We survey pipelines and cables on the seabed from our own ships and from chartered ones. We need a towed undersea survey vehicle that our deck crews can launch, steer from the ship and repair on board.

1. We will build about ten a year. The first two must be at sea next season, and the instrument fit will change between vehicles.
2. It is towed at 4 to 5 knots and has no propulsion of its own. It must steer up, down and to either side, and hold itself level in roll.
3. It works in sea water down to 400 m, and is stowed on deck in the sun.
4. Without the cable termination, it must fit a space 2,100 mm long, 1,500 mm wide and 1,500 mm high. With full payload it may weigh 250 kg in air.
5. It hangs on our 10 mm double-armoured cable, which has copper cores and fibres and breaks at 55 kN. The working pull is 15 kN, straight ahead or up to 35° to either side. If the vehicle snags, it must part before the cable does.
6. The cable delivers 300 V DC at 5 A.
7. Payload is 50 kg. That includes these instruments, 26 kg together:
   - two side-scan arrays, 665 x 44 x 20 mm, and their electronics bottle, 160 mm across and 468 mm long
   - a gyrocompass, 160 mm across and 130 mm long
   - a Doppler log with a 200 mm flange
   - a water probe, 72 mm across and 380 mm long
   - a positioning responder, 48 mm across.
8. The arrays look out and down on both sides, the log looks straight down, and the responder looks up and forward.
9. A failed steering drive must be changeable on deck with hand tools, without taking the frame apart.
10. Two people must be able to guide it by hand over the rail.

# The design

**What 5 knots and 400 m ask**

1. *Load cases.* At 5 knots (2.57 m/s) the dynamic pressure is 0.5 x 1,025 x 2.57² = 3.4 kPa. At 400 m the sea presses with 4.0 MPa. The cable pulls with 15 kN. At 35° that is 12.3 kN forward and 8.6 kN sideways.

**A box instead of a wing**

2. *Four pods on a 1,030 mm square, joined by foils.* The alternative is one body with crossed wings. Inside 1,500 mm, with a 300 mm body, it has 1.2 x 0.52 = 0.62 m² of wing in each direction. Two facing foils of the box give 2 x 0.88 x 0.52 = 0.92 m². The box has no free wing tips to strike the ship, and puts an array on each side.

3. *Steering at the tail.* Four struts form a rear cell, each with a flap that swings ±25°. Upper and lower flaps control depth; port and starboard flaps control sideways offset.

4. *Roll flaps on a cross inside the front cell.* A full-span flap on a side of the square pushes through the axis and gives no roll. Split flaps on the outer foils would, but need more drives or linkages through wet foils. Four flaps on radial arms all twist the same way, so one drive turns them through a 24-tooth bevel wheel and four 20-tooth pinions.

**Five drives in oil**

5. *Torque.* As a coarse estimate, let the full dynamic pressure act evenly over a rear flap 766 mm long and 150 mm aft of its hinge: 3,390 x 0.766 x 0.150² / 2 = 29 N m. A roll flap gives 5.5 N m in the same way, so the wheel needs 4 x 5.5 x 1.2 = 26 N m. A 0.5 N m motor through a 100:1 strain wave reducer at 70 % gives 35 N m. One actuator therefore serves all five places, with a shorter output shaft for roll.

6. *Oil at sea pressure.* In a dry housing the 22 mm seal track would see 4.0 MPa, and the shaft 4.0 x 380 mm² = 1.5 kN of thrust. A compensator keeps the oil 0.5 bar above the sea, about the most that a plain lip seal is rated for, so the seals are to be leak-tested.

7. *Bearings.* A 25 mm composite bush in the actuator's nose takes the flap's side load, about 195 N on 500 mm². A 6005 ball bearing locates the shaft. The flap's other end runs in acetal, lubricated by water.

**Holding the cable**

8. *A central clevis with two pivots.* A toggle on a 25 mm pin lets the cable lead up, down and sideways. At 35° one lug carries 12.3 / 2 + 8.6 x 50 / 77 = 11.7 kN. Over 19.5 mm that bends the pin to 149 MPa, against about 205 MPa for 316 stainless.

9. *Eight M6 screws hold the tow flange to the hub.* The worst one sees 12.3 / 8 + 2 x 860 N m / (8 x 60 mm) = 5.1 kN. A preload of 6 kN keeps the joint shut.

10. *The termination has a 40 kN weak link.* It parts below the cable's 55 kN. The pin would bend plastically first, from about 21 kN at 35°, and there the flange's screws would stretch too (5.1 x 40 / 15 = 13.6 kN, against about 12). This stays open: the pin needs a stronger steel, such as 17-4 PH, and the flange stronger screws, such as A4-100 (about 16 kN). Until then both are changed after any snag.

**Pods that flood**

11. *Wet hulls, dry bottles.* A dry hull of 1.5 mm sheet, 226 mm across, would carry 4.0 x 113 / 1.5 = 300 MPa, more than 5052 aluminium stands. So the pods flood, and drain through a 50 mm bore in the tail foam and a 70 mm hole behind it. Only the bottles and the instruments' own housings are dry. The main bottle has 7.5 mm of wall at its seals: 4.0 x 160 / 15 = 43 MPa. The lids' 18 mm floors govern: 1.24 x 4.0 x (76 / 18)² = 88 MPa, about doubled at the ports, against some 275 for 6061-T6.

12. *Hatches sized by the bottles.* Between the landing strips 174 mm stays clear for a 160 mm bottle. Bottles, gyro, compensator and the upper pods' foam blocks share one diameter, and so one family of saddle.

13. *Instruments.* The arrays lie in HDPE skids on the lower pods' outer sides. Log, probe and altimeter are carried by a tray between those pods. The responder leans forward out of the port upper pod.

**Skins for ten vehicles a year**

14. *Formed plastic on an aluminium frame.* Carbon laminate is lighter, but needs lay-up for every shell and corrodes aluminium that touches it in the sea. Formed ASA takes simple forms that can change with the design.

15. *Room for the sun.* Each foil's shell is fast to its spars only at mid-span. Warmed by 40 K, half a skin grows about 438 x 72e-6 x 40 = 1.3 mm more than the aluminium. The end gap of 2 mm lasts to 63 K; how hot the black skins get on deck is to be measured.

**Wires, oil and rust**

16. *Most lines run inside the frame,* through 32 mm holes at the foil roots and 32 x 23 mm slots in the strut roots. Five drives at their 5 A peak take 1,200 W at 48 V. With converter losses and about 100 W for the rest, that is under 1,400 W of the 1,500 W supplied.

17. *Zinc anodes* sit on the tail rings, tow flange and main bottle. Straps join the tow fitting, the cross, a pod and the main bottle, so that they share the anodes.

**How each family is made**

- Foil skins and nose covers: formed ASA, trimmed and drilled. Each is open on one side, so that it leaves its form.
- Corner noses, tail cones, root stubs, saddles: sintered PA12, for double curves without moulds.
- Hulls and hatches: 5052 sheet, cut flat and rolled, so curved one way only. Cut edges need deburring by hand before paint.
- Struts, arms and flaps: extruded 6063, with screw ports or shaft bores in the section. Ten vehicles use only 35 m of strut a year, so one press run lasts for years.
- Actuator housings and bottles: 6061, turned and hard anodised.
- Tow fitting and shafts: 316 stainless. Flap bushes in the water: turned acetal.
- Bought: motors, reducers, bearings, bevel gears cut to order, connectors, converters, foam, termination and instruments.

**Building and mending it**

1. Build the actuators; bond the foils.
2. Pin and weld the arms to the hub; fit roll flaps, roll drive and clevis.
3. Bolt a foil to each arm with six M6, and close the square with the corner posts: four M8 and two dowels a root.
4. Slide the hulls on from behind.
5. Build the rear cell separately and slide it into the hulls' notches.
6. Load the bays through the hatches; pull in cables and hoses; fill the drives with oil at the centre body's valve; fit the tray.
7. Close noses, hatches and tails; pin on the termination; trim in a tank.

To change a rear drive, take off the tail cone and one flush cover. The 92 mm case leaves through a 98 mm gap between tail ring and hull. The roll drive comes out aft once the centre fairing is off.

**Against the brief**

1. Ten a year, first two next season: open until suppliers give dates. Extrusions and bevel gears are the long leads. Changing instruments: tray slots and shared saddles help, but all twelve cable ports of the main bottle are taken, so an added instrument needs a further port or a splitter.
2. Steering and roll at 5 knots: to be tested at sea; the drives have 35 N m against 29, and 26 for roll. Full flap at higher speeds is not designed for, so the controller must limit the angle.
3. 400 m: to be tested under pressure. Sun: gap worked out above, to be tested.
4. Size: met, at 1,870 x 1,328 x 1,361 mm over tow link, skids, handle and responder. Mass: to be weighed. The bare vehicle was budgeted at 150 kg; its pieces add up to about 171, so 221 kg with full payload.
5. 15 kN at 0 and 35°: to be proof-loaded, above all the arms' welds. Their fatigue and the pin's must still be calculated. Parting below 55 kN: met by the 40 kN link, by its rating.
6. Supply: met, under 1,400 W at peak with the listed instruments.
7. Payload: the listed instruments fit; 50 kg is to be tested.
8. Views: met; the arrays face 45° down and out, the log straight down, the responder 42° forward of upright.
9. Drive change: met in geometry; refilling with oil is to be tried on deck.
10. Guiding by hand: two handles on the upper pods, to be tried.

The weak spot is weight in water, an estimated 55 kg. The vehicle hangs tail down when it stops, and needs way on before the flaps can level it. At what speed they can, and whether the tail needs more foam, is to be worked out.

design.py (build123d, millimetres) builds the pieces and their assembly, and ends with product, the parts list, where each made piece names the folder of its shop programs. Its other words: bodies: what moves as one, the first standing still; joins: how the copies of a body hold; joints: a tree, each at 0 in the pose drawn; couples: gears, screws, belts and cables; cables: drawn only; order: each copy with the way it comes from, and how far; show: about six seconds of the product at work; stands: false if it is held, hung or bolted down; yearly: how many are made in a year; spec: the ratings, loads, sizes and flows of such a product; drives: what moves each axis; tools: tool points with their payload; balances: it walks, flies, swims or balances; unit: two parts of one bought reducer or screw. Part 1 of 5:

FILE: design.py
import math
from collections import namedtuple
from functools import cache

from build123d import *


LENGTH = 1800  # tail ends to pod noses
POD_AT = 515  # centre line to a pod's axis, each way
POD_R = 113
SEAM_Z = 1260  # nose covers meet the hull
TAIL_Z = 360  # hull meets the tail cone
SEAM_GAP = 0.5
BOND = 0.15  # glue line
SLIP, ROUGH_SLIP = 0.1, 0.4  # radial play of a shell on a turned and on a laser-cut bulkhead

# Screws: threads to ISO 261, clearance holes to ISO 273, and the heads and keys of ISO 4762, 7380 and 7040. All go in with thread locker, or take a lock nut
PITCH = {3: 0.5, 4: 0.7, 5: 0.8, 6: 1, 8: 1.25, 12: 1.75}
CLEAR = {3: 3.4, 4: 4.5, 5: 5.5, 6: 6.6, 8: 9}
CAP_HEADS = {3: (5.5, 2.5), 4: (7, 3), 5: (8.5, 4), 6: (10, 5), 8: (13, 6)}
BUTTON_HEADS = {4: (7.6, 2.2, 2.5), 5: (9.5, 2.75, 3)}
SUNK_HEAD = (9, 2.5)  # ISO 10642 M4
NUTS = {6: (10, 5.2, 7), 12: (18, 10.8, 14.9), 16: (24, 14.8, 19.6)}
THIN_NUT = (16, 5)  # ISO 4035 M10x1
INSERT_WALL = 0.5  # brass heat-set inserts carry the threads of printed pieces
WASHERS, WIDE_WASHER = {8: (8.4, 16, 1.6), 12: (13, 24, 2.5), 16: (17, 30, 3)}, (6.4, 25, 1.5)  # ISO 7089, and a penny washer M6
DOWEL_LENGTH, DOWEL_PRESS = 24, 0.02  # ISO 2338, tight in the post
PIN_D, PIN_LENGTH = 4, 12  # ISO 2338; locates struts, actuator plate and main bottle
PORT_THREAD = (11.1, 1.27)  # 7/16-20 UNF of a wet-mate bulkhead connector
OIL_THREAD = (10, 1)  # M10x1 oil port
LEAD_IN = 0.5  # chamfer on turned edges
RAMP = 20  # degrees of a lead-in that a seal slides over, ISO 3601-2
FLOOD_D = 6  # spars, struts and arms flood, so that depth doesn't crush them

# Front foils. A section is a row of tangent arcs: radius, and slope at the arc's end. Chord places count from the leading edge
FOIL_ARCS = [(16, 40), (80, 17), (350, 0), (1830, None)]
FOIL_Z = 1795
FOIL_CHORD = 520
SKIN_SHEET, SKIN_T = 3, 2.8  # before and after forming
ROOT_AT = 75  # pod's axis to the pads that carry foils and struts
SPAN = 2 * (POD_AT - ROOT_AT)
SPAR, SPAR_T, SPAR_R = 40, 2, 4  # square tube
SPAR_AT = (180, 330)
RIB_T, RIB_END, RIB_RIM = 16, 440, 8  # root ribs
# skins, light ribs and nose tube are one bonded shell. It is fast to the spars at mid-span only, and slides on them as the sun warms it
LIGHT_RIB_T, LIGHT_RIB_ENDS, LIGHT_RIB_AT, SKIN_END_GAP = 4, (18, 480), range(25, 424, 98), 2
LIGHT_RIB_HOLES = [(65, 32), (115, 40), (385, 24)]  # place and diameter; they flood and drain the bays
NOSE_TUBE_D, NOSE_TUBE_T = 25, 2  # laps the skins' seam from inside
NOSE_WINDOW_END = 150
WINDOW_R = 8  # corners of rib windows
ROOT_BOLTS = [(245, -22), (245, 22), (385, -12), (385, 12)]  # M8
ROOT_DOWELS, DOWEL_D = [(245, 0), (410, 0)], 8
CONDUIT_AT, CONDUIT_D = 282, 32  # cable way along each foil
CENTRE_RIB_T, CENTRE_RIB_ENDS = 40, (46, 362)
CENTRE_WINDOW = (255, -4, 90, 40)  # middle, length and height of the cable way
ARM_SEAT, BUSH_SEAT, BOLT_SEAT = 26, 33, -25  # flats of the centre rib, from the chord plane
BOLT_WELL_D, BOLT_WELL_DEPTH = 11, 17
SHAFT_WAY_D = 13  # a roll flap's shaft draws out through the foil

# Pod noses
NOSE_LENGTH = 215
COVER_SHEET, COVER_T = 5, 3.5  # before and after forming
COVER_LEAN = 6  # the edge between yellow cover and black corner runs aft from the tip at this angle
COLLAR = [(98, 16), (120, 6), (145, 3)]  # flare of a foil's root: distance from the pod's axis, height over the skin
COLLAR_END = 527
SOCKET_PLAY = 0.4
CORNER_SEAM = 205  # from the tip; the black corner is two pieces
FORMER_T, FORMER_NOTCH = 10, 90
COVER_SCREWS = (35, 90)  # degrees from the cover's lengthwise seam; it is two halves

# Posts and bulkheads
POST, POST_T = 120, 8  # aluminium angle
POST_TOP = LENGTH - NOSE_LENGTH - FORMER_T
BULKHEAD_Z, BULKHEAD_T, BULKHEAD_WEB = 1238, 36, 12
BULKHEAD_BORE, WEB_EDGE, WEB_R = 198, 58, 12
COVER_SCREW_Z = 1267.5
TAIL_BULKHEAD_T, TAIL_LEAD_IN = 15, 2.5
TAIL_RING_Z, TAIL_RING_T = 286, 10
ANODE_AT, ANODE, SMALL_ANODE = (82, -10), (44, 18, 10), (30, 25, 12)  # diameter, height, and the seat of its screw
BOND_STUD, BOND_STUD_H, POST_STUD_AT, STRAP_D = 8, 12, (41, 1450), 4  # M6 studs and straps tie termination, cross, pods and main bottle to earth and anodes

# Hulls and hatches. Angles about a pod's axis count from the foil whose rear flap it drives; 45 faces the centre line
HULL_T, HULL_SEAM, WELD_GAP = 1.5, 45, 0.2
HULL_R = POD_R - HULL_T
RING_ZS, RING_SCREWS = (505, 1249), range(0, 360, 30)  # M5 into the bulkheads
HATCH_ARC, HATCH_AFT = 126, 493
HATCH_AT = (315, 255, 255, 135)  # port lower, port upper, starboard upper, starboard lower
HATCH_ROW, HATCH_SCREW_ZS = 4, range(575, 1176, 100)
STRIP_ARC, STRIP_T, STRIP_LENGTH = 16, 5, 725  # landing strips under the hatch's edges; the tail bulkhead stops on their ends
STRIP_Z = (HATCH_SCREW_ZS[0] + HATCH_SCREW_ZS[-1]) / 2
HANDLE_AT, HANDLE_Z, HANDLE_D = 172, 550, 10
HANDLE_LEG, HANDLE_BEND, HANDLE_KNEE_R, HANDLE_BOW_R = 15, 75, 20, 320
HANDLE_SPAN = 2 * (HANDLE_KNEE_R + (HANDLE_BOW_R - HANDLE_KNEE_R) * math.cos(math.radians(HANDLE_BEND)))
PAD_ARC, PAD_LENGTH = 20, 40  # backs the hull under a handle's foot
SERVICE_AT, SERVICE_ARC, SERVICE_TOP = 180, 54, 394  # a flush cover, through which the pod's actuator is changed
TONGUE_ENDS, TONGUE_SCREWS, TONGUE_SCREW_Z = (370, 414), (-18, 18), 404

# Tail cones
CONE_T, CONE_KNEE_Z, CONE_KNEE_R, CONE_END_R, CONE_EDGE_R = 2.5, 185, 350, 70, 10
DRAIN_D = 70
CONE_SCREWS = (45, 135, 195, 255, 315)
FLOAT_PLAY, FLOAT_DRAIN_D, ANODE_ROOM = 0.5, 50, 8  # foam fills each cone, and carries the tail in the water

# Rear cell. Chord places count aft from the hinge
HINGE_Z = 345
STRUT_ARCS = [(8, 45), (32, 16), (120, 0), (1250, None)]
STRUT_NOSE, STRUT_BACK = -100, -13
PROFILE_T = 1.8  # wall of struts and flaps
STRUT_BOLTS, BOSS_R = (-88, -53), 5.5  # M6 screw ports
STRUT_PINS = (-95, -45)
STRUT_WAY_AT, STRUT_WAY = -70.5, (32, 23)  # cable way; a plug passes a lead that lies there
STRUT_FLOOD_AT = -36
FLAP_R, FLAP_CHORD, FLAP_GAP, EDGE_R = 17, 150, 2, 2
FLAP_SWING = 25  # each way, rear and roll flaps alike
FLAP_WEB_AT, FLAP_CORE, CORE_WALL = 65, 19.6, 3.5
STUB = [(104, 16), (118, 6.5), (130, 3)]  # flare of a root stub, as COLLAR
STUB_END = 153
STUB_PLUG_R, STUB_PLUG_FRONT, STUB_BORE = 27, -82, 40  # the part inside the hull's notch
FLAP_ROOT = STUB[-1][0] + FLAP_GAP
FLAP_SPAN = 2 * (POD_AT - FLAP_ROOT)
SHAFT_D, SHAFT_TIP, FLAP_SOCKET = 20, 185, 58
FLAP_PIN_AT, FLAP_PIN_D = 160, 6
IDLER_HEAD = (24, 57, 62.5)  # diameter and ends; it keeps the bush from creeping out
IDLER_BUSH_D, IDLER_BUSH_LENGTH, IDLER_FLANGE_D, IDLER_FLANGE_T = 26, 16, 34, 3
BUSH_PLAY, BUSH_PRESS = 0.25, 0.08  # water-lubricated acetal; the press and swelling take 0.1 of the play
SHAFT_FIT = 0.03

# The cross inside the front cell. Only flaps on radial arms give a rolling couple, so the roll flaps sit here
HUB_D, HUB_BORE, HUB_FLAT, HUB_ENDS = 130, 110, 60.5, (1454, 1750)
HUB_PILOT, HUB_PILOT_DEPTH = 110.5, 7  # takes the tow flange's spigot, and with it the side load
HUB_SCREW_R, HUB_SCREWS = 60, [a + b for a in range(0, 360, 90) for b in (25, 65)]  # M6, A4-80
ARM_ARCS = [(11, 45), (38, 16), (120, 0), (1400, None)]
ARM_NOSE, ARM_BACK, ARM_T = 55, 273, 2.5
ARM_BOLTS = [(69, 0), (87, -13.5), (87, 13.5), (123, -13.5), (123, 13.5), (141, 0)]  # M6; their heads show at mid-span
ARM_WEBS, ARM_FLOOD_AT, ARM_WAY_AT, ARM_WAY = (141, 200), (105, 170), 230, (42, 24)
ARM_PINS, ARM_PIN = (ARM_BOLTS[0][0], ARM_BOLTS[-1][0]), (5, 12)  # spring pins in two screw ports locate an arm for welding
ARM_LENGTH = POD_AT - ARM_SEAT - HUB_FLAT
ROLL_AT = 283  # hinge, as a chord place of the front foils
ROLL_Z = FOIL_Z - ROLL_AT
ROLL_FLAP_R, ROLL_FLAP_CHORD = 12, 90
ROLL_SHAFT_D, ROLL_SHAFT_ENDS, ROLL_CORE = 12, (22, 490), 12.3
ROLL_BUSH_D, ROLL_BUSH_LENGTH, ROLL_FLANGE_D, ROLL_FLANGE_T, END_PLAY = 16, 9, 21, 8.5, 0.2
ROLL_FLAP_ROOT = HUB_FLAT + ROLL_FLANGE_T + END_PLAY
SHIM = (12.1, 18, 1)  # DIN 988; its thickness is chosen at assembly, and sets the end play
ROLL_FLAP_SPAN = POD_AT - BUSH_SEAT - ROLL_FLANGE_T - END_PLAY - SHIM[2] - ROLL_FLAP_ROOT
PINION_PIN_D, PINION_PIN_AT = 4, 39.5
ROLL_PIN_D, ROLL_PIN_AT = 3, 100  # shears at about 30 N m if a rope holds the flap, before a tooth yields
BEVEL_MODULE, WHEEL_TEETH, PINION_TEETH, BEVEL_FACE, BACKLASH = 2.5, 24, 20, 12, 0.2  # bronze on hardened steel, lubricated by the sea
WHEEL_HUB, PINION_HUB, WHEEL_PIN_AT = (36, 42), (24, 45), 35  # hub's diameter and back, from the apex
PLATE_T, PLATE_WAY_AT, PLATE_WAY_R, PLATE_WAY_D = 10, 45, 50.5, 10
PLATE_SCREWS, PLATE_PINS, FAIRING_SCREWS = HUB_SCREWS[::2], (160, 340), (15, 135, 255)
PIN_SLOT_LENGTH, PIN_SLOT_PLAY = 5, 0.06  # the first pin places the plate; the second clocks it, in a slot that points at the first
ROLL_FACE_Z = HUB_ENDS[0] - PLATE_T

# Tail of the centre body
FAIRING_R, FAIRING_T, FAIRING_KNEE_Z, FAIRING_KNEE_R = 68, 2.8, 1250, 120
FAIRING_END_Z, FAIRING_END_R, FAIRING_END_T = 1142, 31, 6
FAIRING_DRAIN_AT, FAIRING_DRAIN_D = 19, 8
VALVE_D, VALVE_LENGTH, VALVE_CAP_D, VALVE_CAP_LENGTH = 14, 42, 19, 16
VALVE_STUD, VALVE_HOLE_D = 14, 10.5

# Tow fitting
TOW_FLANGE_T, TOW_SPIGOT, TOW_SPIGOT_BORE = 12, 5, 100
LUG_T, LUG_GAP, LUG_FOOT, LUG_R = 15, 62, 40, 26  # welded through from both sides
TOW_Z, TOW_ANGLE, TOW_SWING, SIDE_SWING = 1800, 7, 60, 35
EYE_AT, EYE_D, EYE_R = (62, -18), 14, 15  # lifting eyes
TOW_PIN_D, TOW_PIN_HEAD, TOW_PIN_THREAD = 25, (34, 6), (16, 2, 27)
# the link is a toggle: its second pivot lets the cable lead to either side
LINK_W, LINK_R, LINK_TONGUE, LINK_EYE_R, LINK_TAPER, LINK_FILLET, SWING_AT = 58, 22, 20, 20, 20, 11, 50
TOW_BUSH, TOW_BUSH_FLANGE, SWING_BUSH_D, LINK_BUSH_PRESS = (28, 20), (35, 1.5), 18, 0.04  # wrapped bushes, ISO 3547
SWING_BOLT, SWING_BOLT_HEAD, SWING_BOLT_THREAD, SWING_BOLT_NECK = (16, 40), (24, 11, 8), (12, 18), (9.6, 2.5)  # shoulder screw, ISO 7379
SWING_FIT, JAW_PLAY, JAW_THROAT = 0.04, 0.4, 2
TERMINATION_D, JAW_W, JAW_END, TERMINATION_END, BOOT_END = 44, SWING_BOLT[1], 88, 230, 330
TOW_CABLE_D, PIGTAIL_AT, PIGTAIL_R, PIGTAIL_PITCH = 10, 290, 28, 240
TOW_SOCKET_AT, TOW_SOCKET_THREAD, TOW_SOCKET_AF = -37, (24, 1.5), 28  # the pigtail unplugs between the lugs; the plug of the socket's own lead passes its hole
NOSE_ANODE_AT, NOSE_STUD_AT, HUB_STUD_AT, JAW_STUD_AT = (44, 0), (0, 60), (0, 24), 80

# Actuator, five alike, filled with oil. Depths count from its mounting face, away from the output
CASE_D, CASE_BORE, CASE_ENDS, CASE_WAIST = 92, 72, (12, 133), (80, 31, 114)
CASE_SCREW_R, CASE_SCREWS = 41, (22.5, 112.5, 202.5, 292.5)  # M5
CAP_CORNER_D, MOUNT_AT, PILOT_D, PILOT_H, CAP_NOSE_D, CAP_NOSE = 120, 37, 60, 7.5, 37.5, -22
CAP_SPIGOT, CAP_T, CAP_HOLLOW, SPIGOT_FIT = 10, 10, 62, 0.06
CAP_WELL_D, CAP_WELL_DEPTH = 9.5, 5.5
CASE_RING, CASE_GROOVE, CASE_RAMP = (67, 2), (68.9, 2.8), 1.6  # O-ring, stretched 3 %; its groove's diameter and width; length of its lead-in
# the output shaft steps up from tip to seal to bush to bearing, so that nothing is pushed along the seal's track, nor the seal over the pin's hole
SEAL, TRACK_AT, TRACK_RAMP = (22, 32, 7), -25, 2.8
NOSE_BUSH, NOSE_BUSH_AT, NOSE_BUSH_PRESS = (25, 28, 20), -13, 0.03  # wrapped bush, ISO 3547
MAIN_BEARING, MAIN_BEARING_AT = (25, 47, 12), 10  # 6005
MOTOR_BEARING, MOTOR_BEARING_AT = (12, 24, 6), (70, 100)  # 6901
HOUSING_PRESS, SHAFT_PRESS = 0.01, 0.01  # M7 and k5
ROTOR_FLOAT = 0.2  # behind the rotor's rear bearing, so that the shield's screws don't load the balls
INNER_RINGS = {MAIN_BEARING: 32, MOTOR_BEARING: 15.8}
CAP_LAND_D, CAP_BOSS, SHAFT_SHOULDER_D, MOTOR_SHOULDER_D, BEARING_LAND_D = 41, (56, 28), 30, 15.5, 22
SHAFT_CLIP, ROTOR_CLIP = (23.9, 1.2, 32), (8.6, 1, 13)  # DIN 471: groove, thickness, outside
BORE_CLIP, CLIP_PLAY = (49.5, 1.75, 37), 0.1  # DIN 472: groove, thickness, inside
# strain wave component set, size 20, 100 to 1
RATIO, SPLINE_D, SPLINE_W, SPLINE_PITCH_D, SPLINE_SCREW_R, SPLINE_HOLES, SPLINE_HOLE_D = 100, 70, 7.5, 50.8, 31, 12, 3.5
CUP_AT, CUP_DEPTH, CUP_BOSS_D, CUP_BOSS_T, CUP_BORE, CUP_SCREW_R, CUP_SCREWS = 34, 21.3, 32, 4.3, 16, 12, 8
WAVE_HUB_D, WAVE_LENGTH, WAVE_BORE = 21, 12.2, 9
SPLINE_AT = CUP_AT + CUP_DEPTH
SPLINE_SEAT = SPLINE_AT + SPLINE_W
SPLINE_PILOT, WAVE_RELIEF_D = 6, 54
CLAMP_RING_T, GRIP_SHIM_T = 2, 0.15  # with the diamond-coated shim under it, the cup's eight screws carry 160 N m by friction
KEY, KEY_LENGTH, KEY_DEPTH = 3, 10, 1.8  # DIN 6885
KEY_AT = SPLINE_AT + WAVE_LENGTH / 2
# frameless motor 60 x 10
STATOR_D, STATOR_BORE, STATOR_AT, STACK, WINDING, STATOR_RIM, SLOTS = 60, 43, 82, 10, 4.5, 1.8, 18
ROTOR_D, ROTOR_BORE, ROTOR_OVERHANG, POLES = 41.8, 33, 2, 20
HALL_BOARD_T, PHASE_PITCH = 1.2, 2.54
ROTOR_COLLAR_D, WINDING_ROOM_D, QUILL_BORE = 36, 58.4, 3.5
SHIELD_AT, SHIELD_T, SHIELD_SCREW_R, SHIELD_SCREWS = MOTOR_BEARING_AT[1], 8, 33, (30, 150, 270)
WIRE_R, WIRE_WAY_D, WIRE_BUSH_BORE = 24.5, 10, 8
QUILL_D, QUILL_PRESS, QUILL_SEAT, MAGNET = 2.5, 0.02, 12, (6, 3)  # brings the output's angle back to the servo board
QUILL_END, GUIDE_D, GUIDE_PLAY, GUIDE_DEPTH, MAGNET_CUP_D = 108.5, 5, 0.1, 8, 9  # the magnet's cup runs in the rotor's end, and steadies the quill
STANDOFF, STANDOFF_STUD, STANDOFF_AF = 6, 6, 5.5
SERVO_BOARD_D, BOARD_T, BOARD_HOLE_D, BOARD_SCREW_R, BOARD_SCREWS = 69, 1.6, 3.2, 29, (90, 210, 330)
BOARD_AT = SHIELD_AT + SHIELD_T + STANDOFF
SUPPLY_SOCKET, SUPPLY_PLUG_END, SUPPLY_PLUG_H = (3, -26), 23, 4  # a right-angle header; its lead lies in a loop under the rear cap
OIL_PORT_AT = 25
CASE_BACK = CASE_ENDS[1] + CAP_T

# Wet-mate connectors
CONNECTOR_AF, CONNECTOR_HEX, CONNECTOR_NOSE_D, CONNECTOR_H, CONNECTOR_STUD = 19, 6, 15, 18, 10
PLUG_D, PLUG_LENGTH, BOOT_D, ANGLE_PLUG_H, ANGLE_PLUG_REACH = 21, 50, 13, 20, 32
FITTING_AF, FITTING_STUD, ELBOW_BODY, ELBOW_H, BARB_D, BARB_REACH, BARB_BORE = 14, 8, 11, 6.6, 6, 22.5, 4
RUBBER_GRIP = 0.97  # a rubber sleeve's bore, as a share of what it grips
LEAD_D, SENSOR_LEAD_D, HOSE_D, POWER_WIRE_D, WIRE_D, PHASE_D = 8, 6, 8, 5, 3, 1.6
HULL_GROMMET, GROMMET_RIM = (25, 19), 2.5  # hole and bore

# Main bottle, for 400 m
BOTTLE_D, BOTTLE_BORE, BOTTLE_SEAL_BORE, TUBE_LENGTH = 160, 144, 145, 440
LID_T, LID_SPIGOT, LID_HOLLOW_D, LID_FLOOR = 14, 22, 126, 18
LID_RING, LID_GROOVE, LID_RING_AT, TUBE_RAMP = (136.1, 3.53), (139.4, 4.8), (6, 15), 2.5  # AS568-253, stretched 2 %
LID_SCREW_R, LID_SCREWS, LID_JACKS = 76.5, (45, 135, 225, 315), (20, 200)  # M4; two of the screws, turned into the jacking threads, push the lid off
LID_KEY, LID_BOND = 90, (58, 180)  # a pin in the front lid clocks the bottle; that lid takes a bonding stud, the other an anode
PORT_R, PORTS, TOW_PORT, BOTTLE_TURN = 48, range(30, 390, 60), 210, 225
BOTTLE_Z, DEPTH_SENSOR_H = 650, 30
BOTTLE_LENGTH = TUBE_LENGTH + 2 * LID_T
# the converters lie under a thick bridge, whose foot is screwed to the front lid with heat paste: 0.5 K/W to the sea. A sheet chassis laps on its aft end
BRIDGE_T, BRIDGE_WIDTH, BRIDGE_LENGTH, BRIDGE_FOOT, BRIDGE_SCREWS, BRIDGE_SCREW_H = 10, 112, 229, (10, 20), (-44, -22, 22, 44), 12
CHASSIS_T, CHASSIS_R, CHASSIS_AT, CHASSIS_WIDTH, CHASSIS_LENGTH, CHASSIS_TAB_TOP = 4, 4, -6, 136, 394, 14
LAP, LAP_SCREWS = 20, [(way * 48, at) for way in (-1, 1) for at in (214, 224)]
CHASSIS_RING, CHASSIS_RING_SCREW_AT, AFT_NOTCH = (110, BOTTLE_BORE - 0.6, 12), (61, 8), (54, 10)  # carries the chassis' aft end in the tube
CONTROL_BOARD, CONTROL_BOARD_AT, CONTROL_BOARD_HOLES = (100, 160), 125, (90, 150)
FRONT_LEADS, AFT_LEADS = ("roll", "altimeter", "depth", "sonar", "responder", "gyro"), ("port flap", "bottom flap", "top flap", "probe", "log", "starboard flap")
CARD_SOCKETS = {**{name: (14 * n - 35, y) for names, y in ((FRONT_LEADS, -62), (AFT_LEADS, 62)) for n, name in enumerate(names)},
                "supply": (39, 36), "payload supply": (-40, 36), "computer": (40, 14), "multiplexer": (-37, -17)}
SUPPLY_PEGS, SUPPLY_PEG_D = (8.02, -3.175), 3  # of a Mega-Fit header, from its middle
# bought modules: width, length, height, place along and across the chassis, and 1 on its top or -1 beneath
MODULES = {"Computer": (90, 96, 24, 281, 0, 1), "Attitude sensor": (44, 40, 20, 358, 0, -1), "Inlet fuse": (22, 54, 18, 87, -43, -1), "Main converter": (61, 117, 13, 72, 0, -1),
           "Payload converter": (61, 58, 13, 170, 0, -1), "Multiplexer": (80, 96, 19, 283, 0, -1), "Lid socket": (70, 18, 14, 367, 0, 1)}
LID_PLUG, LID_PLUG_TONGUE, LID_PLUG_GRIP = (50, 16, 12), (44, 8, 8), 0.04  # one plug takes the aft lid's six leads, which are long enough to hold the lid clear
MODULE_FOOT, MODULE_INSET = 4.5, 5
CHASSIS_WAY_AT = (55, 300)
EARTH_AT, EARTH_STUD_H = (-50, 40), 10

# What lies in the bays, on saddles under band clamps: pod, aft end, length
BAY_UNITS = {"main bottle": (3, BOTTLE_Z, BOTTLE_LENGTH), "sonar bottle": (0, BOTTLE_Z, BOTTLE_LENGTH), "port float": (1, 720, 280),
             "starboard float": (2, 720, 280), "gyro": (2, 1030, 130), "compensator": (2, 570, 90)}
SADDLE_AT = (135, 75, 45, 315)  # in each pod; a saddle reaches past the lowest point when the vehicle stands on its skids
SADDLE_ARC, SADDLE_LENGTH, SADDLE_T, SADDLE_SCREWS, SADDLE_SCREW_Z = 120, 44, 7, (-16, 16), 10
SADDLE_PAD_ARC, LIP_H, LIP_T, LIP_LEAD_IN, LIP_PLAY, KEY_PLAY = 12, 9, 6, 3, 0.5, 0.3
SONAR_PORTS, SONAR_PORT_R = (225, 105, 345), 40
COMPENSATOR_BARBS, COMPENSATOR_BOSS, HOSE_LANE = [(-40, -25), (20, -10)], 16, (93, 165)
BAND_AT, BAND_W, BAND_T, BAND_GROOVE = 30, 12, 0.8, 2.5

# Side-scan arrays, let into skids on the lower pods
SKID_AT, SKID_ENDS, SKID_W, SKID_TOP, SKID_EDGE_R, SKID_NOSE_R, SKID_RAKE = 225, (380, 1535), 84, 156, 10, 30, 45
SKID_RELIEF = (1255, 1265)  # from here it stands clear of the nose covers
SKID_SCREW_SEAT, SKID_SPACER_D, SKID_HOLE_D, SKID_WELL_D = 129, 10, 14, 30  # an M6 clamps a spacer to each bulkhead; the plastic can grow and shrink round it
SKID_POCKETS, SKID_POCKET_W, SKID_WALL = [(395, 480), (1280, 1480)], 60, 10  # hollow from the pod's side, ahead of the array and behind it
ARRAY_ENDS, ARRAY_W, ARRAY_T, ARRAY_R = (550, 1215), 44, 20, 10
ARRAY_SCREW_ZS, ARRAY_LEAD_Z, ARRAY_LEAD_WAY = (565, 882, 1200), 1170, 32

# Responder
RESPONDER_AT, RESPONDER_Z, RESPONDER_LEAN, RESPONDER_D = 270, 1188, 42, 48
RESPONDER_ENDS, RESPONDER_HEAD = (-110, 92), 14
MOUNT_D, MOUNT_TOP, MOUNT_FOOT, MOUNT_T, MOUNT_SCREWS = 60, 34, (84, 104), 7, (16, 43)
RESPONDER_SLOT, LOCK_SCREW = (74, 52), 10

# Payload tray between the lower pods
TRAY_X, TRAY_T, TRAY_R, TRAY_W, TRAY_DEPTH, TRAY_LIP, TRAY_ENDS = -460, 3, 3, 470, 40, 28, (520, 1250)
TRAY_SLOTS, TRAY_SLOT_Z, TRAY_SLOT = (-40, 60), 585, (90, 16)
BAR, BAR_T, BAR_ZS = (30, 40), 3, (610, 1205)  # aluminium channel
BAR_END, BAR_BOLT_AT, TRAY_BOLT_AT = 137, 154, 250  # the first two from the pod's axis
FOOT_ARC, FOOT_T, FOOT_REACH, FOOT_SCREWS = 52, 17, 170, (-19, 19)
SENSOR_PLATE, SENSOR_PLATE_T, SENSOR_PLATE_Z = (300, 265), 5, 1108
SENSOR_BOLT_Y, SENSOR_BOLT_ZS, SENSOR_SLOT_W = 60, (1035, 1153), 9
LOG_Z, LOG_D, LOG_FLANGE_D, LOG_TOP, LOG_FLANGE_T, LOG_RING_T = 862, 170, 200, 95, 20, 10
LOG_HEAD_D, LOG_HEAD, LOG_SCREW_R = 150, 60, 92
LOG_PORT_H = 42
STAY_W, STAY_T, STAY_R, STAY_SLOPE, STAY_TAB = 22, 2, 3, 65, 14
PROBE_Z, PROBE_H, PROBE_D, PROBE_ENDS, PROBE_GUARD = 665, 66, 68, (-165, 215), 90
PROBE_CLIPS, CLIP_W, CLIP_T = (-40, 60), 16, 4
ALTIMETER_D, ALTIMETER_LENGTH, ALTIMETER_FOOT, ALTIMETER_PORT = 75, 105, (146, 12), 62
TRAY_LEAD_ZS = (535, 570, 1150)  # where the leads of probe, log and altimeter enter the starboard lower pod

LOW = (Align.CENTER, Align.CENTER, Align.MIN)
HIGH = (Align.CENTER, Align.CENTER, Align.MAX)
UP, DOWN = (0, 0, 1), (0, 0, -1)


def sin(degrees):
    return math.sin(math.radians(degrees))


def cos(degrees):
    return math.cos(math.radians(degrees))


def tan(degrees):
    return math.tan(math.radians(degrees))


def polar(r, angle, z=0):
    return (r * cos(angle), r * sin(angle), z)


def frame(origin, z_dir, x_dir=None):
    return Location(Plane(origin=origin, x_dir=x_dir, z_dir=z_dir))


def radial(r, angle, z):
    """A place on a shell, facing outward."""
    return frame(polar(r, angle, z), polar(1, angle), UP)


Bore = namedtuple("Bore", "at along d depth thread pitch tapped reamed sink flat", defaults=(0, 0, 0, False, 0, False))


def tapped(at, along, size, length):
    """A tapped hole, drilled three pitches deeper than its thread."""
    size, pitch = size if isinstance(size, tuple) else (size, PITCH[size])
    return Bore(at, along, round(size - pitch + 0.01, 1), length + 3 * pitch, size, pitch, length)


def for_inserts(holes):
    """The plain holes that take these threads as inserts."""
    return [Bore(h.at, h.along, h.thread + 2 * INSERT_WALL, h.tapped, flat=True) for h in holes]


def drilled(holes):
    """The room that these holes take."""
    rooms = []
    for h in holes:
        r = h.d / 2
        mouth = [(h.thread / 2, -0.3), (h.thread / 2, h.tapped), (r, h.tapped)] if h.thread else [(r, -0.3)]
        if h.sink:
            mouth = [(h.sink / 2 + 0.3, -0.3), (r, h.sink / 2 - r)]
        corners = [(0, -0.3), *mouth, (r, h.depth), (0, h.depth + (0 if h.flat or h.reamed else r / tan(59)))]
        rooms.append(Solid.revolve(Face(Wire.make_polygon([(x, 0, z) for x, z in corners])), 360, Axis.Z).moved(frame(h.at, h.along)))
    return rooms


def half_section(corners, fillets=()):
    """A sketch to revolve about z, from (radius, z) corners; fillets: (number of the corner, radius)."""
    with BuildSketch(Plane.XZ) as sketch:
        Polygon(*corners, align=None)
        for k, radius in fillets:
            fillet(sketch.vertices().sort_by_distance((*corners[k], 0))[0], radius)
    return sketch.sketch


Turned = namedtuple("Turned", "start outside inside grooves lead_in recesses ramps", defaults=((), (), LEAD_IN, (), {}))


def steps(t, way):
    """The (radius, z) corners of a row of lands (diameter, end), with a chamfer on each edge that stands out. way: 1 outside, -1 in the bore."""
    lands, start, corners = t.outside if way > 0 else t.inside or [(0, t.outside[-1][1])], t.start, []
    for k, (d, end) in enumerate(lands):
        for z, other, inward in ((start, lands[k - 1][0] if k else None, 1), (end, lands[k + 1][0] if k + 1 < len(lands) else None, -1)):
            rise = t.lead_in * 2 if other is None else way * (d - other) / 2
            deep = long = min(t.lead_in, round(rise / 3, 2)) if d and rise > 0 else 0
            if long and (way, z) in t.ramps:
                deep, long = min(t.ramps[way, z] * tan(RAMP), rise), t.ramps[way, z]
            corners += [(d / 2 - way * deep, z), (d / 2, z + inward * long)][::inward] if long else [(d / 2, z)]
        start = end
    return [corner for k, corner in enumerate(corners) if not k or math.dist(corner, corners[k - 1]) > 1e-6]


def turned_section(t):
    """The half section of a turned piece: outside and bore as lands; grooves, and recesses in the bore, as (diameter, start, end); ramps as {(way, z): length}."""
    with BuildSketch(Plane.XZ) as sketch:
        Polygon(*steps(t, 1), *steps(t, -1)[::-1], align=None)
        for cuts, side in ((t.grooves, Align.MIN), (t.recesses, Align.MAX)):
            for d, start, end in cuts:
                with Locations((d / 2, start)):
                    Rectangle(d, end - start, align=(side, Align.MIN), mode=Mode.SUBTRACT)
    return sketch.sketch


def flank(arcs, nose, end, inset):
    """One side of an aerofoil, as three points for each arc."""
    x, y, slope, pieces = nose + inset, 0, 90, []
    for radius, last in arcs:
        radius -= inset
        if last is None:
            last = math.degrees(math.asin(sin(slope) - (end - x) / radius))
        pieces.append([(x + radius * (sin(slope) - sin(a)), y + radius * (cos(a) - cos(slope))) for a in (slope, (slope + last) / 2, last)])
        (x, y), slope = pieces[-1][-1], last
    return pieces


def aerofoil(arcs, nose, end, inset=0):
    """A symmetric section along x, cut square at its end, and so much inside the skin."""
    side = flank(arcs, nose, end, inset)
    with BuildSketch() as sketch:
        with BuildLine():
            for way in (1, -1):
                for points in side:
                    ThreePointArc(*[(x, way * y) for x, y in points])
            Line(side[-1][-1], (side[-1][-1][0], -side[-1][-1][1]))
        make_face()
    return sketch.sketch


def teardrop(nose_r, tail_at, tail_r):
    """Two circles on the x axis and their common tangents."""
    a = math.degrees(math.acos((nose_r - tail_r) / tail_at))
    nose, tail = (nose_r * cos(a), nose_r * sin(a)), (tail_at + tail_r * cos(a), tail_r * sin(a))
    with BuildSketch() as sketch:
        with BuildLine():
            ThreePointArc(nose, (-nose_r, 0), (nose[0], -nose[1]))
            Line((nose[0], -nose[1]), (tail[0], -tail[1]))
            ThreePointArc((tail[0], -tail[1]), (tail_at + tail_r, 0), tail)
            Line(tail, nose)
        make_face()
    return sketch.sketch


def sector(inner, outer, middle, arc):
    """A piece of a ring."""
    with BuildSketch() as sketch:
        with BuildLine():
            a, b = (CenterArc((0, 0), r, 0, arc) for r in (inner, outer))
            Line(a @ 0, b @ 0)
            Line(a @ 1, b @ 1)
        make_face()
    return Rot(0, 0, middle - arc / 2) * sketch.sketch


# ---------------------------------------------------------------- front foils: x along the chord, y inward, z along the span

SKIN_HOLES = [*(Bore((x, 50, z), (0, -1, 0), BOLT_WELL_D, 30) for x, z in ARM_BOLTS), Bore((ROLL_AT, 50, 0), (0, -1, 0), SHAFT_WAY_D, 30)]


def skin_section():
    with BuildSketch() as sketch:
        add(aerofoil(FOIL_ARCS, 0, FOIL_CHORD))
        add(aerofoil(FOIL_ARCS, 0, FOIL_CHORD - 4, SKIN_T), mode=Mode.SUBTRACT)
        split(bisect_by=Plane.XZ.offset(-BOND / 2), keep=Keep.BOTTOM)
    return sketch.sketch


def make_outer_skin():
    with BuildPart() as skin:
        extrude(skin_section(), SPAN / 2 - SKIN_END_GAP, both=True)
        add(drilled(SKIN_HOLES), mode=Mode.SUBTRACT)
    return skin.part


def arm_window():
    """Lets an arm and its flap's bush through the inner skin"""
    with BuildSketch() as sketch:
        add(aerofoil(ARM_ARCS, ARM_NOSE, ROLL_AT + ROLL_FLAP_R, -1.5))
        fillet(sketch.vertices().group_by(Axis.X)[-1], 6)
    return sketch.sketch


def make_inner_skin():
    with BuildPart() as skin:
        extrude(skin_section(), SPAN / 2 - SKIN_END_GAP, both=True)
        extrude(Plane.XZ * arm_window(), 60, dir=(0, 1, 0), mode=Mode.SUBTRACT)
    return skin.part


def make_spar():
    with BuildPart() as spar:
        with BuildSketch():
            RectangleRounded(SPAR, SPAR, SPAR_R)
            RectangleRounded(SPAR - 2 * SPAR_T, SPAR - 2 * SPAR_T, SPAR_R - SPAR_T, mode=Mode.SUBTRACT)
        extrude(amount=SPAN / 2 - 1, both=True)
    return spar.part


def rib_blank(end):
    """Fills the skins, and takes both spars."""
    with BuildSketch() as sketch:
        add(aerofoil(FOIL_ARCS, 0, end, SKIN_T + BOND))
        with Locations(*[(x, 0) for x in SPAR_AT]):
            RectangleRounded(SPAR + 2 * BOND, SPAR + 2 * BOND, SPAR_R + BOND, mode=Mode.SUBTRACT)
    return sketch.sketch


def nose_window():
    with BuildSketch() as sketch:
        add(aerofoil(FOIL_ARCS, 0, NOSE_WINDOW_END, SKIN_T + RIB_RIM))
        fillet(sketch.vertices().group_by(Axis.X)[-1], WINDOW_R)
    return sketch.sketch


ROOT_RIB_HOLES = [*(tapped((x, y, RIB_T), DOWN, 8, RIB_T + 3) for x, y in ROOT_BOLTS), *(Bore((x, y, RIB_T), DOWN, DOWEL_D, RIB_T + 1, reamed=True) for x, y in ROOT_DOWELS)]


def root_rib_outline():
    with BuildSketch() as sketch:
        add(rib_blank(RIB_END))
        add(nose_window(), mode=Mode.SUBTRACT)
        with Locations((CONDUIT_AT, 0)):
            RectangleRounded(CONDUIT_D + 6, CONDUIT_D + 12, WINDOW_R, mode=Mode.SUBTRACT)
    return sketch.sketch


def make_root_rib():
    with BuildPart() as rib:
        extrude(root_rib_outline(), RIB_T, dir=UP)
        add(drilled(ROOT_RIB_HOLES), mode=Mode.SUBTRACT)
    return rib.part


NOSE_TUBE_AT, NOSE_TUBE_END = SKIN_T + BOND + NOSE_TUBE_D / 2, LIGHT_RIB_AT[-1] + LIGHT_RIB_T


def make_nose_tube():
    with BuildPart() as tube:
        with BuildSketch():
            Circle(NOSE_TUBE_D / 2)
            Circle(NOSE_TUBE_D / 2 - NOSE_TUBE_T, mode=Mode.SUBTRACT)
        extrude(amount=NOSE_TUBE_END, both=True)
    return tube.part


def make_light_rib():
    with BuildPart() as rib:
        with BuildSketch():
            add(rib_blank(LIGHT_RIB_ENDS[1]))
            with Locations((LIGHT_RIB_ENDS[0], 0)):
                Rectangle(100, 100, align=(Align.MAX, Align.CENTER), mode=Mode.SUBTRACT)
            with Locations((CENTRE_WINDOW[0], 0)):
                RectangleRounded(CENTRE_WINDOW[2], CONDUIT_D + 12, WINDOW_R, mode=Mode.SUBTRACT)
            for x, d in [(NOSE_TUBE_AT, NOSE_TUBE_D + 2 * BOND), *LIGHT_RIB_HOLES]:
                with Locations((x, 0)):
                    Circle(d / 2, mode=Mode.SUBTRACT)
        extrude(amount=LIGHT_RIB_T)
    return rib.part


CENTRE_RIB_HOLES = [*(Bore((x, ARM_SEAT, z), (0, -1, 0), CLEAR[6], ARM_SEAT - BOLT_SEAT + 2) for x, z in ARM_BOLTS),
                    *(Bore((x, BOLT_SEAT - BOLT_WELL_DEPTH, z), (0, 1, 0), BOLT_WELL_D, BOLT_WELL_DEPTH, flat=True) for x, z in ARM_BOLTS),
                    Bore((ROLL_AT, BOLT_SEAT - BOLT_WELL_DEPTH, 0), (0, 1, 0), SHAFT_WAY_D, BOLT_WELL_DEPTH + 3, flat=True),
                    Bore((ROLL_AT, BUSH_SEAT, 0), (0, -1, 0), ROLL_BUSH_D, 20, reamed=True)]


ARM_SEAT_END = ARM_BACK + 0.5


def arm_way(plane):
    """A plug passes the leads that lie there already."""
    with BuildSketch(plane) as sketch:
        SlotOverall(*ARM_WAY)
    return sketch.sketch


RIB_WAY, RIB_WAY_DEPTH = Plane((ARM_WAY_AT, ARM_SEAT, 0), (1, 0, 0), (0, 1, 0)), 14


def centre_rib_blank():
    x, y, length, height = CENTRE_WINDOW
    with BuildSketch() as sketch:
        add(rib_blank(CENTRE_RIB_ENDS[1]))
        with Locations((CENTRE_RIB_ENDS[0], 0)):
            Rectangle(100, 100, align=(Align.MAX, Align.CENTER), mode=Mode.SUBTRACT)
        with Locations((0, BUSH_SEAT)):
            Rectangle(FOIL_CHORD, 40, align=(Align.MIN, Align.MIN), mode=Mode.SUBTRACT)
        with Locations((x, y)):
            RectangleRounded(length, height, WINDOW_R, mode=Mode.SUBTRACT)
    return sketch.sketch


def make_centre_rib():
    with BuildPart() as rib:
        extrude(centre_rib_blank(), CENTRE_RIB_T / 2, both=True)
        with Locations((ARM_SEAT_END, ARM_SEAT, 0)):
            Box(FOIL_CHORD, 40, CENTRE_RIB_T, align=(Align.MAX, Align.MIN, Align.CENTER), mode=Mode.SUBTRACT)
        extrude(arm_way(RIB_WAY), -RIB_WAY_DEPTH, mode=Mode.SUBTRACT)
        add(drilled(CENTRE_RIB_HOLES), mode=Mode.SUBTRACT)
    return rib.part


# ---------------------------------------------------------------- pods: z along the axis, foils toward +x and +y

POST_INSIDE = ROOT_AT - POST_T
POST_FOOT = BULKHEAD_Z + BULKHEAD_T
TAIL_POST_ENDS = (TAIL_RING_Z + TAIL_RING_T, RING_ZS[0] - TAIL_BULKHEAD_T / 2)


def leg(k, across, z, at=ROOT_AT):
    """A point on a post's first or second leg, and the way from there toward the pod's axis."""
    return ((at, across, z), (-1, 0, 0)) if k == 0 else ((across, at, z), (0, -1, 0))


def root_plane(k, at, z):
    """Across the foil or strut that leaves by a post's first or second leg."""
    point, inward = leg(k, 0, z, at)
    return Plane(origin=point, x_dir=DOWN, z_dir=-Vector(inward))


def post_section():
    with BuildSketch() as sketch:
        with Locations((ROOT_AT, ROOT_AT)):
            Rectangle(POST, POST, align=(Align.MAX, Align.MAX))
        with Locations((POST_INSIDE, POST_INSIDE)):
            Rectangle(POST, POST, align=(Align.MAX, Align.MAX), mode=Mode.SUBTRACT)
    return sketch.sketch


CORNER_POST_HOLES = [hole for k in (0, 1) for hole in (
    *(Bore(*leg(k, y, FOIL_Z - x), CLEAR[8], POST_T + 1) for x, y in ROOT_BOLTS),
    *(Bore(*leg(k, y, FOIL_Z - x), DOWEL_D - DOWEL_PRESS, POST_T + 1, reamed=True) for x, y in ROOT_DOWELS),
    Bore(*leg(k, 0, FOIL_Z - SPAR_AT[1]), FLOOD_D, POST_T + 1),
    Bore(*leg(k, 0, FOIL_Z - CONDUIT_AT), CONDUIT_D, POST_T + 1, flat=True))] + [tapped(*leg(1, *POST_STUD_AT), 6, POST_T + 2)]


def make_corner_post():
    with BuildPart() as post:
        extrude(Plane.XY.offset(POST_FOOT) * post_section(), POST_TOP - POST_FOOT, dir=UP)
        add(drilled(CORNER_POST_HOLES), mode=Mode.SUBTRACT)
    return post.part


MOUNT_HOLES = [(a * MOUNT_AT, b * MOUNT_AT) for a in (-1, 1) for b in (-1, 1)]
TAIL_POST_HOLES = [*(Bore(*leg(k, 0, HINGE_Z - x), CLEAR[6], POST_T + 1) for k in (0, 1) for x in STRUT_BOLTS),
                   *(Bore(*leg(k, 0, HINGE_Z - x), PIN_D - DOWEL_PRESS, POST_T + 1, reamed=True) for k in (0, 1) for x in STRUT_PINS),
                   Bore(*leg(1, 0, HINGE_Z - STRUT_FLOOD_AT), FLOOD_D, POST_T + 1),
                   *(tapped(*leg(0, y, HINGE_Z + z), 5, POST_T + 2) for y, z in MOUNT_HOLES),
                   Bore(*leg(0, 0, HINGE_Z), PILOT_D, POST_T + 1, reamed=True), Bore(*leg(1, 0, HINGE_Z), IDLER_BUSH_D, POST_T + 1, reamed=True)]


def strut_way(k):
    with BuildSketch(root_plane(k, ROOT_AT, HINGE_Z - STRUT_WAY_AT)) as sketch:
        SlotOverall(*STRUT_WAY, rotation=90)
    return sketch.sketch


def make_tail_post():
    with BuildPart() as post:
        extrude(Plane.XY.offset(TAIL_POST_ENDS[0]) * post_section(), TAIL_POST_ENDS[1] - TAIL_POST_ENDS[0], dir=UP)
        for k in (0, 1):
            extrude(strut_way(k), POST_T, both=True, mode=Mode.SUBTRACT)
        add(drilled(TAIL_POST_HOLES), mode=Mode.SUBTRACT)
    return post.part


def bulkhead_window():
    """Open but for the web that the post stands on."""
    with BuildSketch() as sketch:
        with Locations(Rot(0, 0, 45)):
            Circle(BULKHEAD_BORE / 2)
        with Locations((WEB_EDGE, WEB_EDGE)):
            Rectangle(2 * POD_R, 2 * POD_R, align=(Align.MAX, Align.MAX), mode=Mode.INTERSECT)
        fillet(sketch.vertices(), WEB_R)
    return sketch.sketch


def rim_holes(r, angles, z, size, length=14):
    return [tapped(polar(r, a, z), polar(-1, a), size, length) for a in angles]


def hull_seat_holes(r, z):
    return rim_holes(r, RING_SCREWS, z, 5) + rim_holes(r, [SKID_AT], z, 6, 15)


COVER_R = POD_R - COVER_T
COVER_ANGLES = [45, *(225 + way * a for way in (1, -1) for a in COVER_SCREWS)]
FRONT_BULKHEAD = Turned(0, [(2 * (HULL_R - SLIP), SEAM_Z - BULKHEAD_Z), (2 * (COVER_R - SLIP), BULKHEAD_T)], [(BULKHEAD_BORE, BULKHEAD_T - BULKHEAD_WEB), (0, BULKHEAD_T)])
FRONT_BULKHEAD_HOLES = [*hull_seat_holes(HULL_R - SLIP, RING_ZS[1] - BULKHEAD_Z), *rim_holes(COVER_R - SLIP, COVER_ANGLES, COVER_SCREW_Z - BULKHEAD_Z, 4)]


def make_front_bulkhead():
    with BuildPart() as bulkhead:
        revolve(Rot(0, 0, 45) * turned_section(FRONT_BULKHEAD), Axis.Z)
        extrude(bulkhead_window(), BULKHEAD_T, dir=UP, mode=Mode.SUBTRACT)
        add(drilled(FRONT_BULKHEAD_HOLES), mode=Mode.SUBTRACT)
    return bulkhead.part


def ring_outline(r):
    with BuildSketch() as sketch:
        Circle(r)
        add(bulkhead_window(), mode=Mode.SUBTRACT)
    return sketch.sketch


TAIL_BULKHEAD_R = HULL_R - ROUGH_SLIP
TAIL_BULKHEAD_HOLES = hull_seat_holes(TAIL_BULKHEAD_R, TAIL_BULKHEAD_T / 2)


def make_tail_bulkhead():
    with BuildPart() as bulkhead:
        extrude(ring_outline(TAIL_BULKHEAD_R), TAIL_BULKHEAD_T, dir=UP)
        chamfer(bulkhead.faces().sort_by(Axis.Z)[-1].outer_wire().edges(), TAIL_LEAD_IN)
        add(drilled(TAIL_BULKHEAD_HOLES), mode=Mode.SUBTRACT)
    return bulkhead.part


TAIL_RING_R = POD_R - CONE_T - ROUGH_SLIP
TAIL_RING_HOLES = [*rim_holes(TAIL_RING_R, CONE_SCREWS, TAIL_RING_T / 2, 5), tapped((*ANODE_AT, 0), UP, 6, TAIL_RING_T + 2)]


def make_tail_ring():
    with BuildPart() as ring:
        extrude(ring_outline(TAIL_RING_R), TAIL_RING_T, dir=UP)
        add(drilled(TAIL_RING_HOLES), mode=Mode.SUBTRACT)
    return ring.part


def nose_section(inset, length):
    """Half section of a pod's nose, its tip at the origin."""
    with BuildSketch(Plane.XZ) as sketch:
        with BuildLine():
            EllipticalCenterArc((0, -NOSE_LENGTH), POD_R - inset, NOSE_LENGTH - inset, start_angle=0, arc_size=90)
            Polyline((0, -inset), (0, -length), (POD_R - inset, -length), (POD_R - inset, -NOSE_LENGTH))
        make_face()
    return sketch.sketch


COVER_LENGTH = LENGTH - SEAM_Z - SEAM_GAP
FORMER_SCREW_Z = -NOSE_LENGTH - FORMER_T / 2
COVER_EDGE = Plane(origin=(0, 0, 0), z_dir=(cos(COVER_LEAN), 0, sin(COVER_LEAN)))


def sunk_holes(angles):
    """For ISO 10642 M4 screws into former and bulkhead."""
    return [Bore(polar(POD_R, a, z), polar(-1, a), CLEAR[4], COVER_T + 1, sink=SUNK_HEAD[0]) for a in angles for z in (FORMER_SCREW_Z, COVER_SCREW_Z - LENGTH)]


def cover_holes(side):
    return sunk_holes([180 - side * a for a in COVER_SCREWS])


@cache
def make_left_nose_cover():
    """x points at the centre line."""
    with BuildPart() as cover:
        revolve(nose_section(0, COVER_LENGTH), Axis.Z, 180)
        revolve(nose_section(COVER_T, COVER_LENGTH), Axis.Z, 180, mode=Mode.SUBTRACT)
        split(bisect_by=COVER_EDGE, keep=Keep.BOTTOM)
        split(bisect_by=Plane.XZ.offset(-SEAM_GAP / 2), keep=Keep.BOTTOM)
        add(drilled(cover_holes(1)), mode=Mode.SUBTRACT)
    return cover.part


def make_right_nose_cover():
    with BuildPart() as cover:
        add(make_left_nose_cover())
        mirror(about=Plane.XZ, mode=Mode.REPLACE)
    return cover.part

def foil_socket(straight):
    """The room for a foil; the corner nose slides on from ahead, so its socket runs straight from the thickest place."""
    thickest = flank(FOIL_ARCS, 0, FOIL_CHORD, -SOCKET_PLAY)[-1][0]
    with BuildSketch() as sketch:
        add(aerofoil(FOIL_ARCS, 0, FOIL_CHORD + 1, -SOCKET_PLAY))
        if straight:
            with Locations((thickest[0], 0)):
                Rectangle(FOIL_CHORD, 2 * thickest[1], align=(Align.MIN, Align.CENTER))
    return sketch.sketch


def corner_shell(straight):
    """The black side of a nose, with the flared roots of its two foils. x points at the centre line."""
    (foot, flare), lip = COLLAR[0], COLLAR[-1][1]
    roots = [Rot(0, 0, -45) * root_plane(k, 0, FOIL_Z - LENGTH).location for k in (0, 1)]
    with BuildPart() as corner:
        revolve(Rot(0, 0, 180) * nose_section(0, COVER_LENGTH), Axis.Z)
        for root in roots:
            sections = [root * Pos(0, 0, at) * aerofoil(FOIL_ARCS, height - lip, COLLAR_END, -height) for at, height in COLLAR]
            loft(sections)
            extrude(sections[0], foot - 8, dir=-Plane(root).z_dir)
        revolve(Rot(0, 0, 180) * nose_section(COVER_T, COVER_LENGTH + 1), Axis.Z, mode=Mode.SUBTRACT)
        for root in roots:
            extrude(root * Pos(0, 0, 8 + COVER_T) * aerofoil(FOIL_ARCS, flare - lip, CORNER_SEAM + 30, COVER_T - flare), foot - 8 - 2 * COVER_T, dir=Plane(root).z_dir, mode=Mode.SUBTRACT)
            extrude(root * Pos(0, 0, ROOT_AT - SOCKET_PLAY) * foil_socket(straight), POD_R, dir=Plane(root).z_dir, mode=Mode.SUBTRACT)
        split(bisect_by=COVER_EDGE.offset(SEAM_GAP))
    return corner.part


def make_corner_nose():
    with BuildPart() as nose:
        add(corner_shell(True))
        split(bisect_by=Plane.XY.offset(-CORNER_SEAM))
    return nose.part


def make_corner_fairing():
    with BuildPart() as fairing:
        add(corner_shell(False))
        split(bisect_by=Plane.XY.offset(-CORNER_SEAM), keep=Keep.BOTTOM)
        add(drilled(sunk_holes([0])), mode=Mode.SUBTRACT)
    return fairing.part


NOSE_FORMER_HOLES = rim_holes(COVER_R - SLIP, COVER_ANGLES, FORMER_T / 2, 4)


def nose_former_outline():
    with BuildSketch() as sketch:
        add(ring_outline(COVER_R - SLIP))
        with PolarLocations(ROOT_AT - 1, 2, angular_range=90, endpoint=True):
            RectangleRounded(POD_R, FORMER_NOTCH, 2, align=(Align.MIN, Align.CENTER), mode=Mode.SUBTRACT)  # passes the foils' roots
    return sketch.sketch


def make_nose_former():
    with BuildPart() as former:
        extrude(nose_former_outline(), FORMER_T, dir=UP)
        add(drilled(NOSE_FORMER_HOLES), mode=Mode.SUBTRACT)
    return former.part


# unit, pod, the unit's end that the saddle's lip holds, and 1 if the saddle runs forward from there
SADDLES = [(unit, k, z - way * LIP_PLAY, way) for unit, (k, aft, length) in BAY_UNITS.items() for z, way in ((aft, 1), (aft + length, -1))]
INBOARD = {0: 90, 3: 0}  # where the lower pods face each other


def hull_screws(k):
    """The angles of the ring screws that neither hatch nor skid lies over."""
    return [a for a in RING_SCREWS if abs((a - HATCH_AT[k] + 180) % 360 - 180) > HATCH_ARC / 2 and not (k in INBOARD and abs(a - SKID_AT) < RING_SCREWS.step)]


def hull_holes(k):
    """(angle, z, diameter) of the round holes in pod k's hull."""
    holes = [(a, z, CLEAR[5]) for a in hull_screws(k) for z in RING_ZS] + [(SERVICE_AT + a, TONGUE_SCREW_Z, CLEAR[5]) for a in TONGUE_SCREWS]
    holes += [(SADDLE_AT[k] + a, z + way * SADDLE_SCREW_Z, CLEAR[5]) for _, pod, z, way in SADDLES if pod == k for a in SADDLE_SCREWS]
    if k in INBOARD:
        holes += [(INBOARD[k] + a, z, CLEAR[5]) for a in FOOT_SCREWS for z in BAR_ZS] + [(SKID_AT, z, CLEAR[6]) for z in RING_ZS] + [(SKID_AT, ARRAY_LEAD_Z, HULL_GROMMET[0])]
    else:
        holes += [(HANDLE_AT, HANDLE_Z + way * HANDLE_SPAN / 2, CLEAR[5]) for way in (-1, 1)]
    return holes + [(INBOARD[3], z, HULL_GROMMET[0]) for z in TRAY_LEAD_ZS if k == 3]


def shell_holes(holes):
    return drilled([Bore(polar(POD_R, a, z), polar(-1, a), d, HULL_T + 1.5, flat=True) for a, z, d in holes])


NOTCH_R = STUB_PLUG_R + 0.75


def stub_notch():
    """For a root stub, in hull and tail cone."""
    with BuildSketch() as sketch:
        SlotCenterPoint((STUB_PLUG_FRONT / 2, 0), (0, 0), 2 * NOTCH_R)
    return sketch.sketch


def hull(k):
    with BuildPart() as shell:
        extrude(Plane.XY.offset(TAIL_Z) * sector(HULL_R, POD_R, HULL_SEAM + 180, 360 - math.degrees(WELD_GAP / POD_R)), SEAM_Z - TAIL_Z, dir=UP)
        extrude(Plane.XY.offset(HATCH_AFT) * sector(HULL_R - 5, POD_R + 5, HATCH_AT[k], HATCH_ARC), LENGTH, dir=UP, mode=Mode.SUBTRACT)
        extrude(sector(HULL_R - 5, POD_R + 5, SERVICE_AT, SERVICE_ARC), SERVICE_TOP, dir=UP, mode=Mode.SUBTRACT)
        for n in (0, 1):
            extrude(root_plane(n, POD_R, HINGE_Z) * stub_notch(), 20, both=True, mode=Mode.SUBTRACT)
        add(shell_holes(hull_holes(k)), mode=Mode.SUBTRACT)
    return shell.part


def make_port_lower_hull():
    return hull(0)


def make_port_upper_hull():
    return hull(1)


def make_starboard_upper_hull():
    return hull(2)


def make_starboard_lower_hull():
    return hull(3)


HATCH_PANEL_ARC = HATCH_ARC - 2 * math.degrees(SEAM_GAP / POD_R)
HATCH_HOLES = [*((a, z, CLEAR[5]) for a in (-45, -15, 15, 45) for z in RING_ZS), *((way * (HATCH_ARC / 2 - HATCH_ROW), z, CLEAR[5]) for way in (-1, 1) for z in HATCH_SCREW_ZS)]
RESPONDER_ON_HATCH = RESPONDER_AT - HATCH_AT[1]
MOUNT_PATTERN = [(a * MOUNT_SCREWS[0], b * MOUNT_SCREWS[1]) for a in (-1, 1) for b in (-1, 1)]
RESPONDER_HATCH_HOLES = [(RESPONDER_ON_HATCH + a, RESPONDER_Z + z, CLEAR[4]) for a, z in MOUNT_PATTERN]


@cache
def make_hatch():
    with BuildPart() as hatch:
        extrude(Plane.XY.offset(HATCH_AFT + SEAM_GAP) * sector(HULL_R, POD_R, 0, HATCH_PANEL_ARC), SEAM_Z - HATCH_AFT - SEAM_GAP, dir=UP)
        add(shell_holes(HATCH_HOLES), mode=Mode.SUBTRACT)
    return hatch.part


def make_responder_hatch():
    with BuildPart() as hatch:
        add(make_hatch())
        with BuildSketch(Plane(radial(POD_R, RESPONDER_ON_HATCH, RESPONDER_Z))):
            SlotOverall(*RESPONDER_SLOT)
        extrude(amount=10, both=True, mode=Mode.SUBTRACT)
        add(shell_holes(RESPONDER_HATCH_HOLES), mode=Mode.SUBTRACT)
    return hatch.part


STRIP_R = HULL_R - SLIP
STRIP_HOLES = [tapped(polar(STRIP_R, HATCH_ROW, z - STRIP_Z), polar(-1, HATCH_ROW), 5, STRIP_T + 2) for z in HATCH_SCREW_ZS]


def make_landing_strip():
    with BuildPart() as strip:
        extrude(sector(STRIP_R - STRIP_T, STRIP_R, 0, STRIP_ARC), STRIP_LENGTH / 2, both=True)
        add(drilled(STRIP_HOLES), mode=Mode.SUBTRACT)
    return strip.part


SERVICE_PANEL_ARC, SERVICE_PANEL_TOP = SERVICE_ARC - 2 * math.degrees(SEAM_GAP / POD_R), SERVICE_TOP - SEAM_GAP
TONGUE_HOLES = [tapped(polar(STRIP_R, a, TONGUE_SCREW_Z), polar(-1, a), 5, STRIP_T + 2) for a in TONGUE_SCREWS]


def make_actuator_cover():
    with BuildPart() as cover:
        extrude(Plane.XY.offset(TAIL_Z) * sector(HULL_R, POD_R, 0, SERVICE_PANEL_ARC), SERVICE_PANEL_TOP - TAIL_Z, dir=UP)
    return cover.part


def make_cover_tongue():
    with BuildPart() as tongue:
        extrude(Plane.XY.offset(TONGUE_ENDS[0]) * sector(STRIP_R - STRIP_T, STRIP_R, 0, SERVICE_PANEL_ARC), TONGUE_ENDS[1] - TONGUE_ENDS[0], dir=UP)
        add(drilled(TONGUE_HOLES), mode=Mode.SUBTRACT)
    return tongue.part


PAD_HOLES = [Bore((HULL_R, 0, 0), (-1, 0, 0), CLEAR[5], STRIP_T + 1)]


def make_handle_pad():
    with BuildPart() as pad:
        extrude(sector(HULL_R - STRIP_T, HULL_R, 0, PAD_ARC), PAD_LENGTH / 2, both=True)
        add(drilled(PAD_HOLES), mode=Mode.SUBTRACT)
    return pad.part


HANDLE_HOLES = [tapped((way * HANDLE_SPAN / 2, 0, 0), UP, 5, 11) for way in (-1, 1)]


def make_handle():
    x = HANDLE_SPAN / 2
    with BuildPart() as handle:
        with BuildLine() as path:
            way = Line((-x, 0, 0), (-x, 0, HANDLE_LEG))
            knee_x, knee_z = x - HANDLE_KNEE_R * (1 - cos(HANDLE_BEND)), HANDLE_LEG + HANDLE_KNEE_R * sin(HANDLE_BEND)
            for end in ((-knee_x, 0, knee_z), (knee_x, 0, knee_z), (x, 0, HANDLE_LEG)):
                way = TangentArc(way @ 1, end, tangent=way % 1)
            Line(way @ 1, (x, 0, 0))
        with BuildSketch():
            with Locations((-x, 0)):
                Circle(HANDLE_D / 2)
        sweep(path=path.line)
        add(drilled(HANDLE_HOLES), mode=Mode.SUBTRACT)
    return handle.part


CONE_SCREW_Z = TAIL_RING_Z + TAIL_RING_T / 2
CONE_HOLES = [Bore(polar(POD_R, a, CONE_SCREW_Z), polar(-1, a), CLEAR[5], CONE_T + 1) for a in CONE_SCREWS]
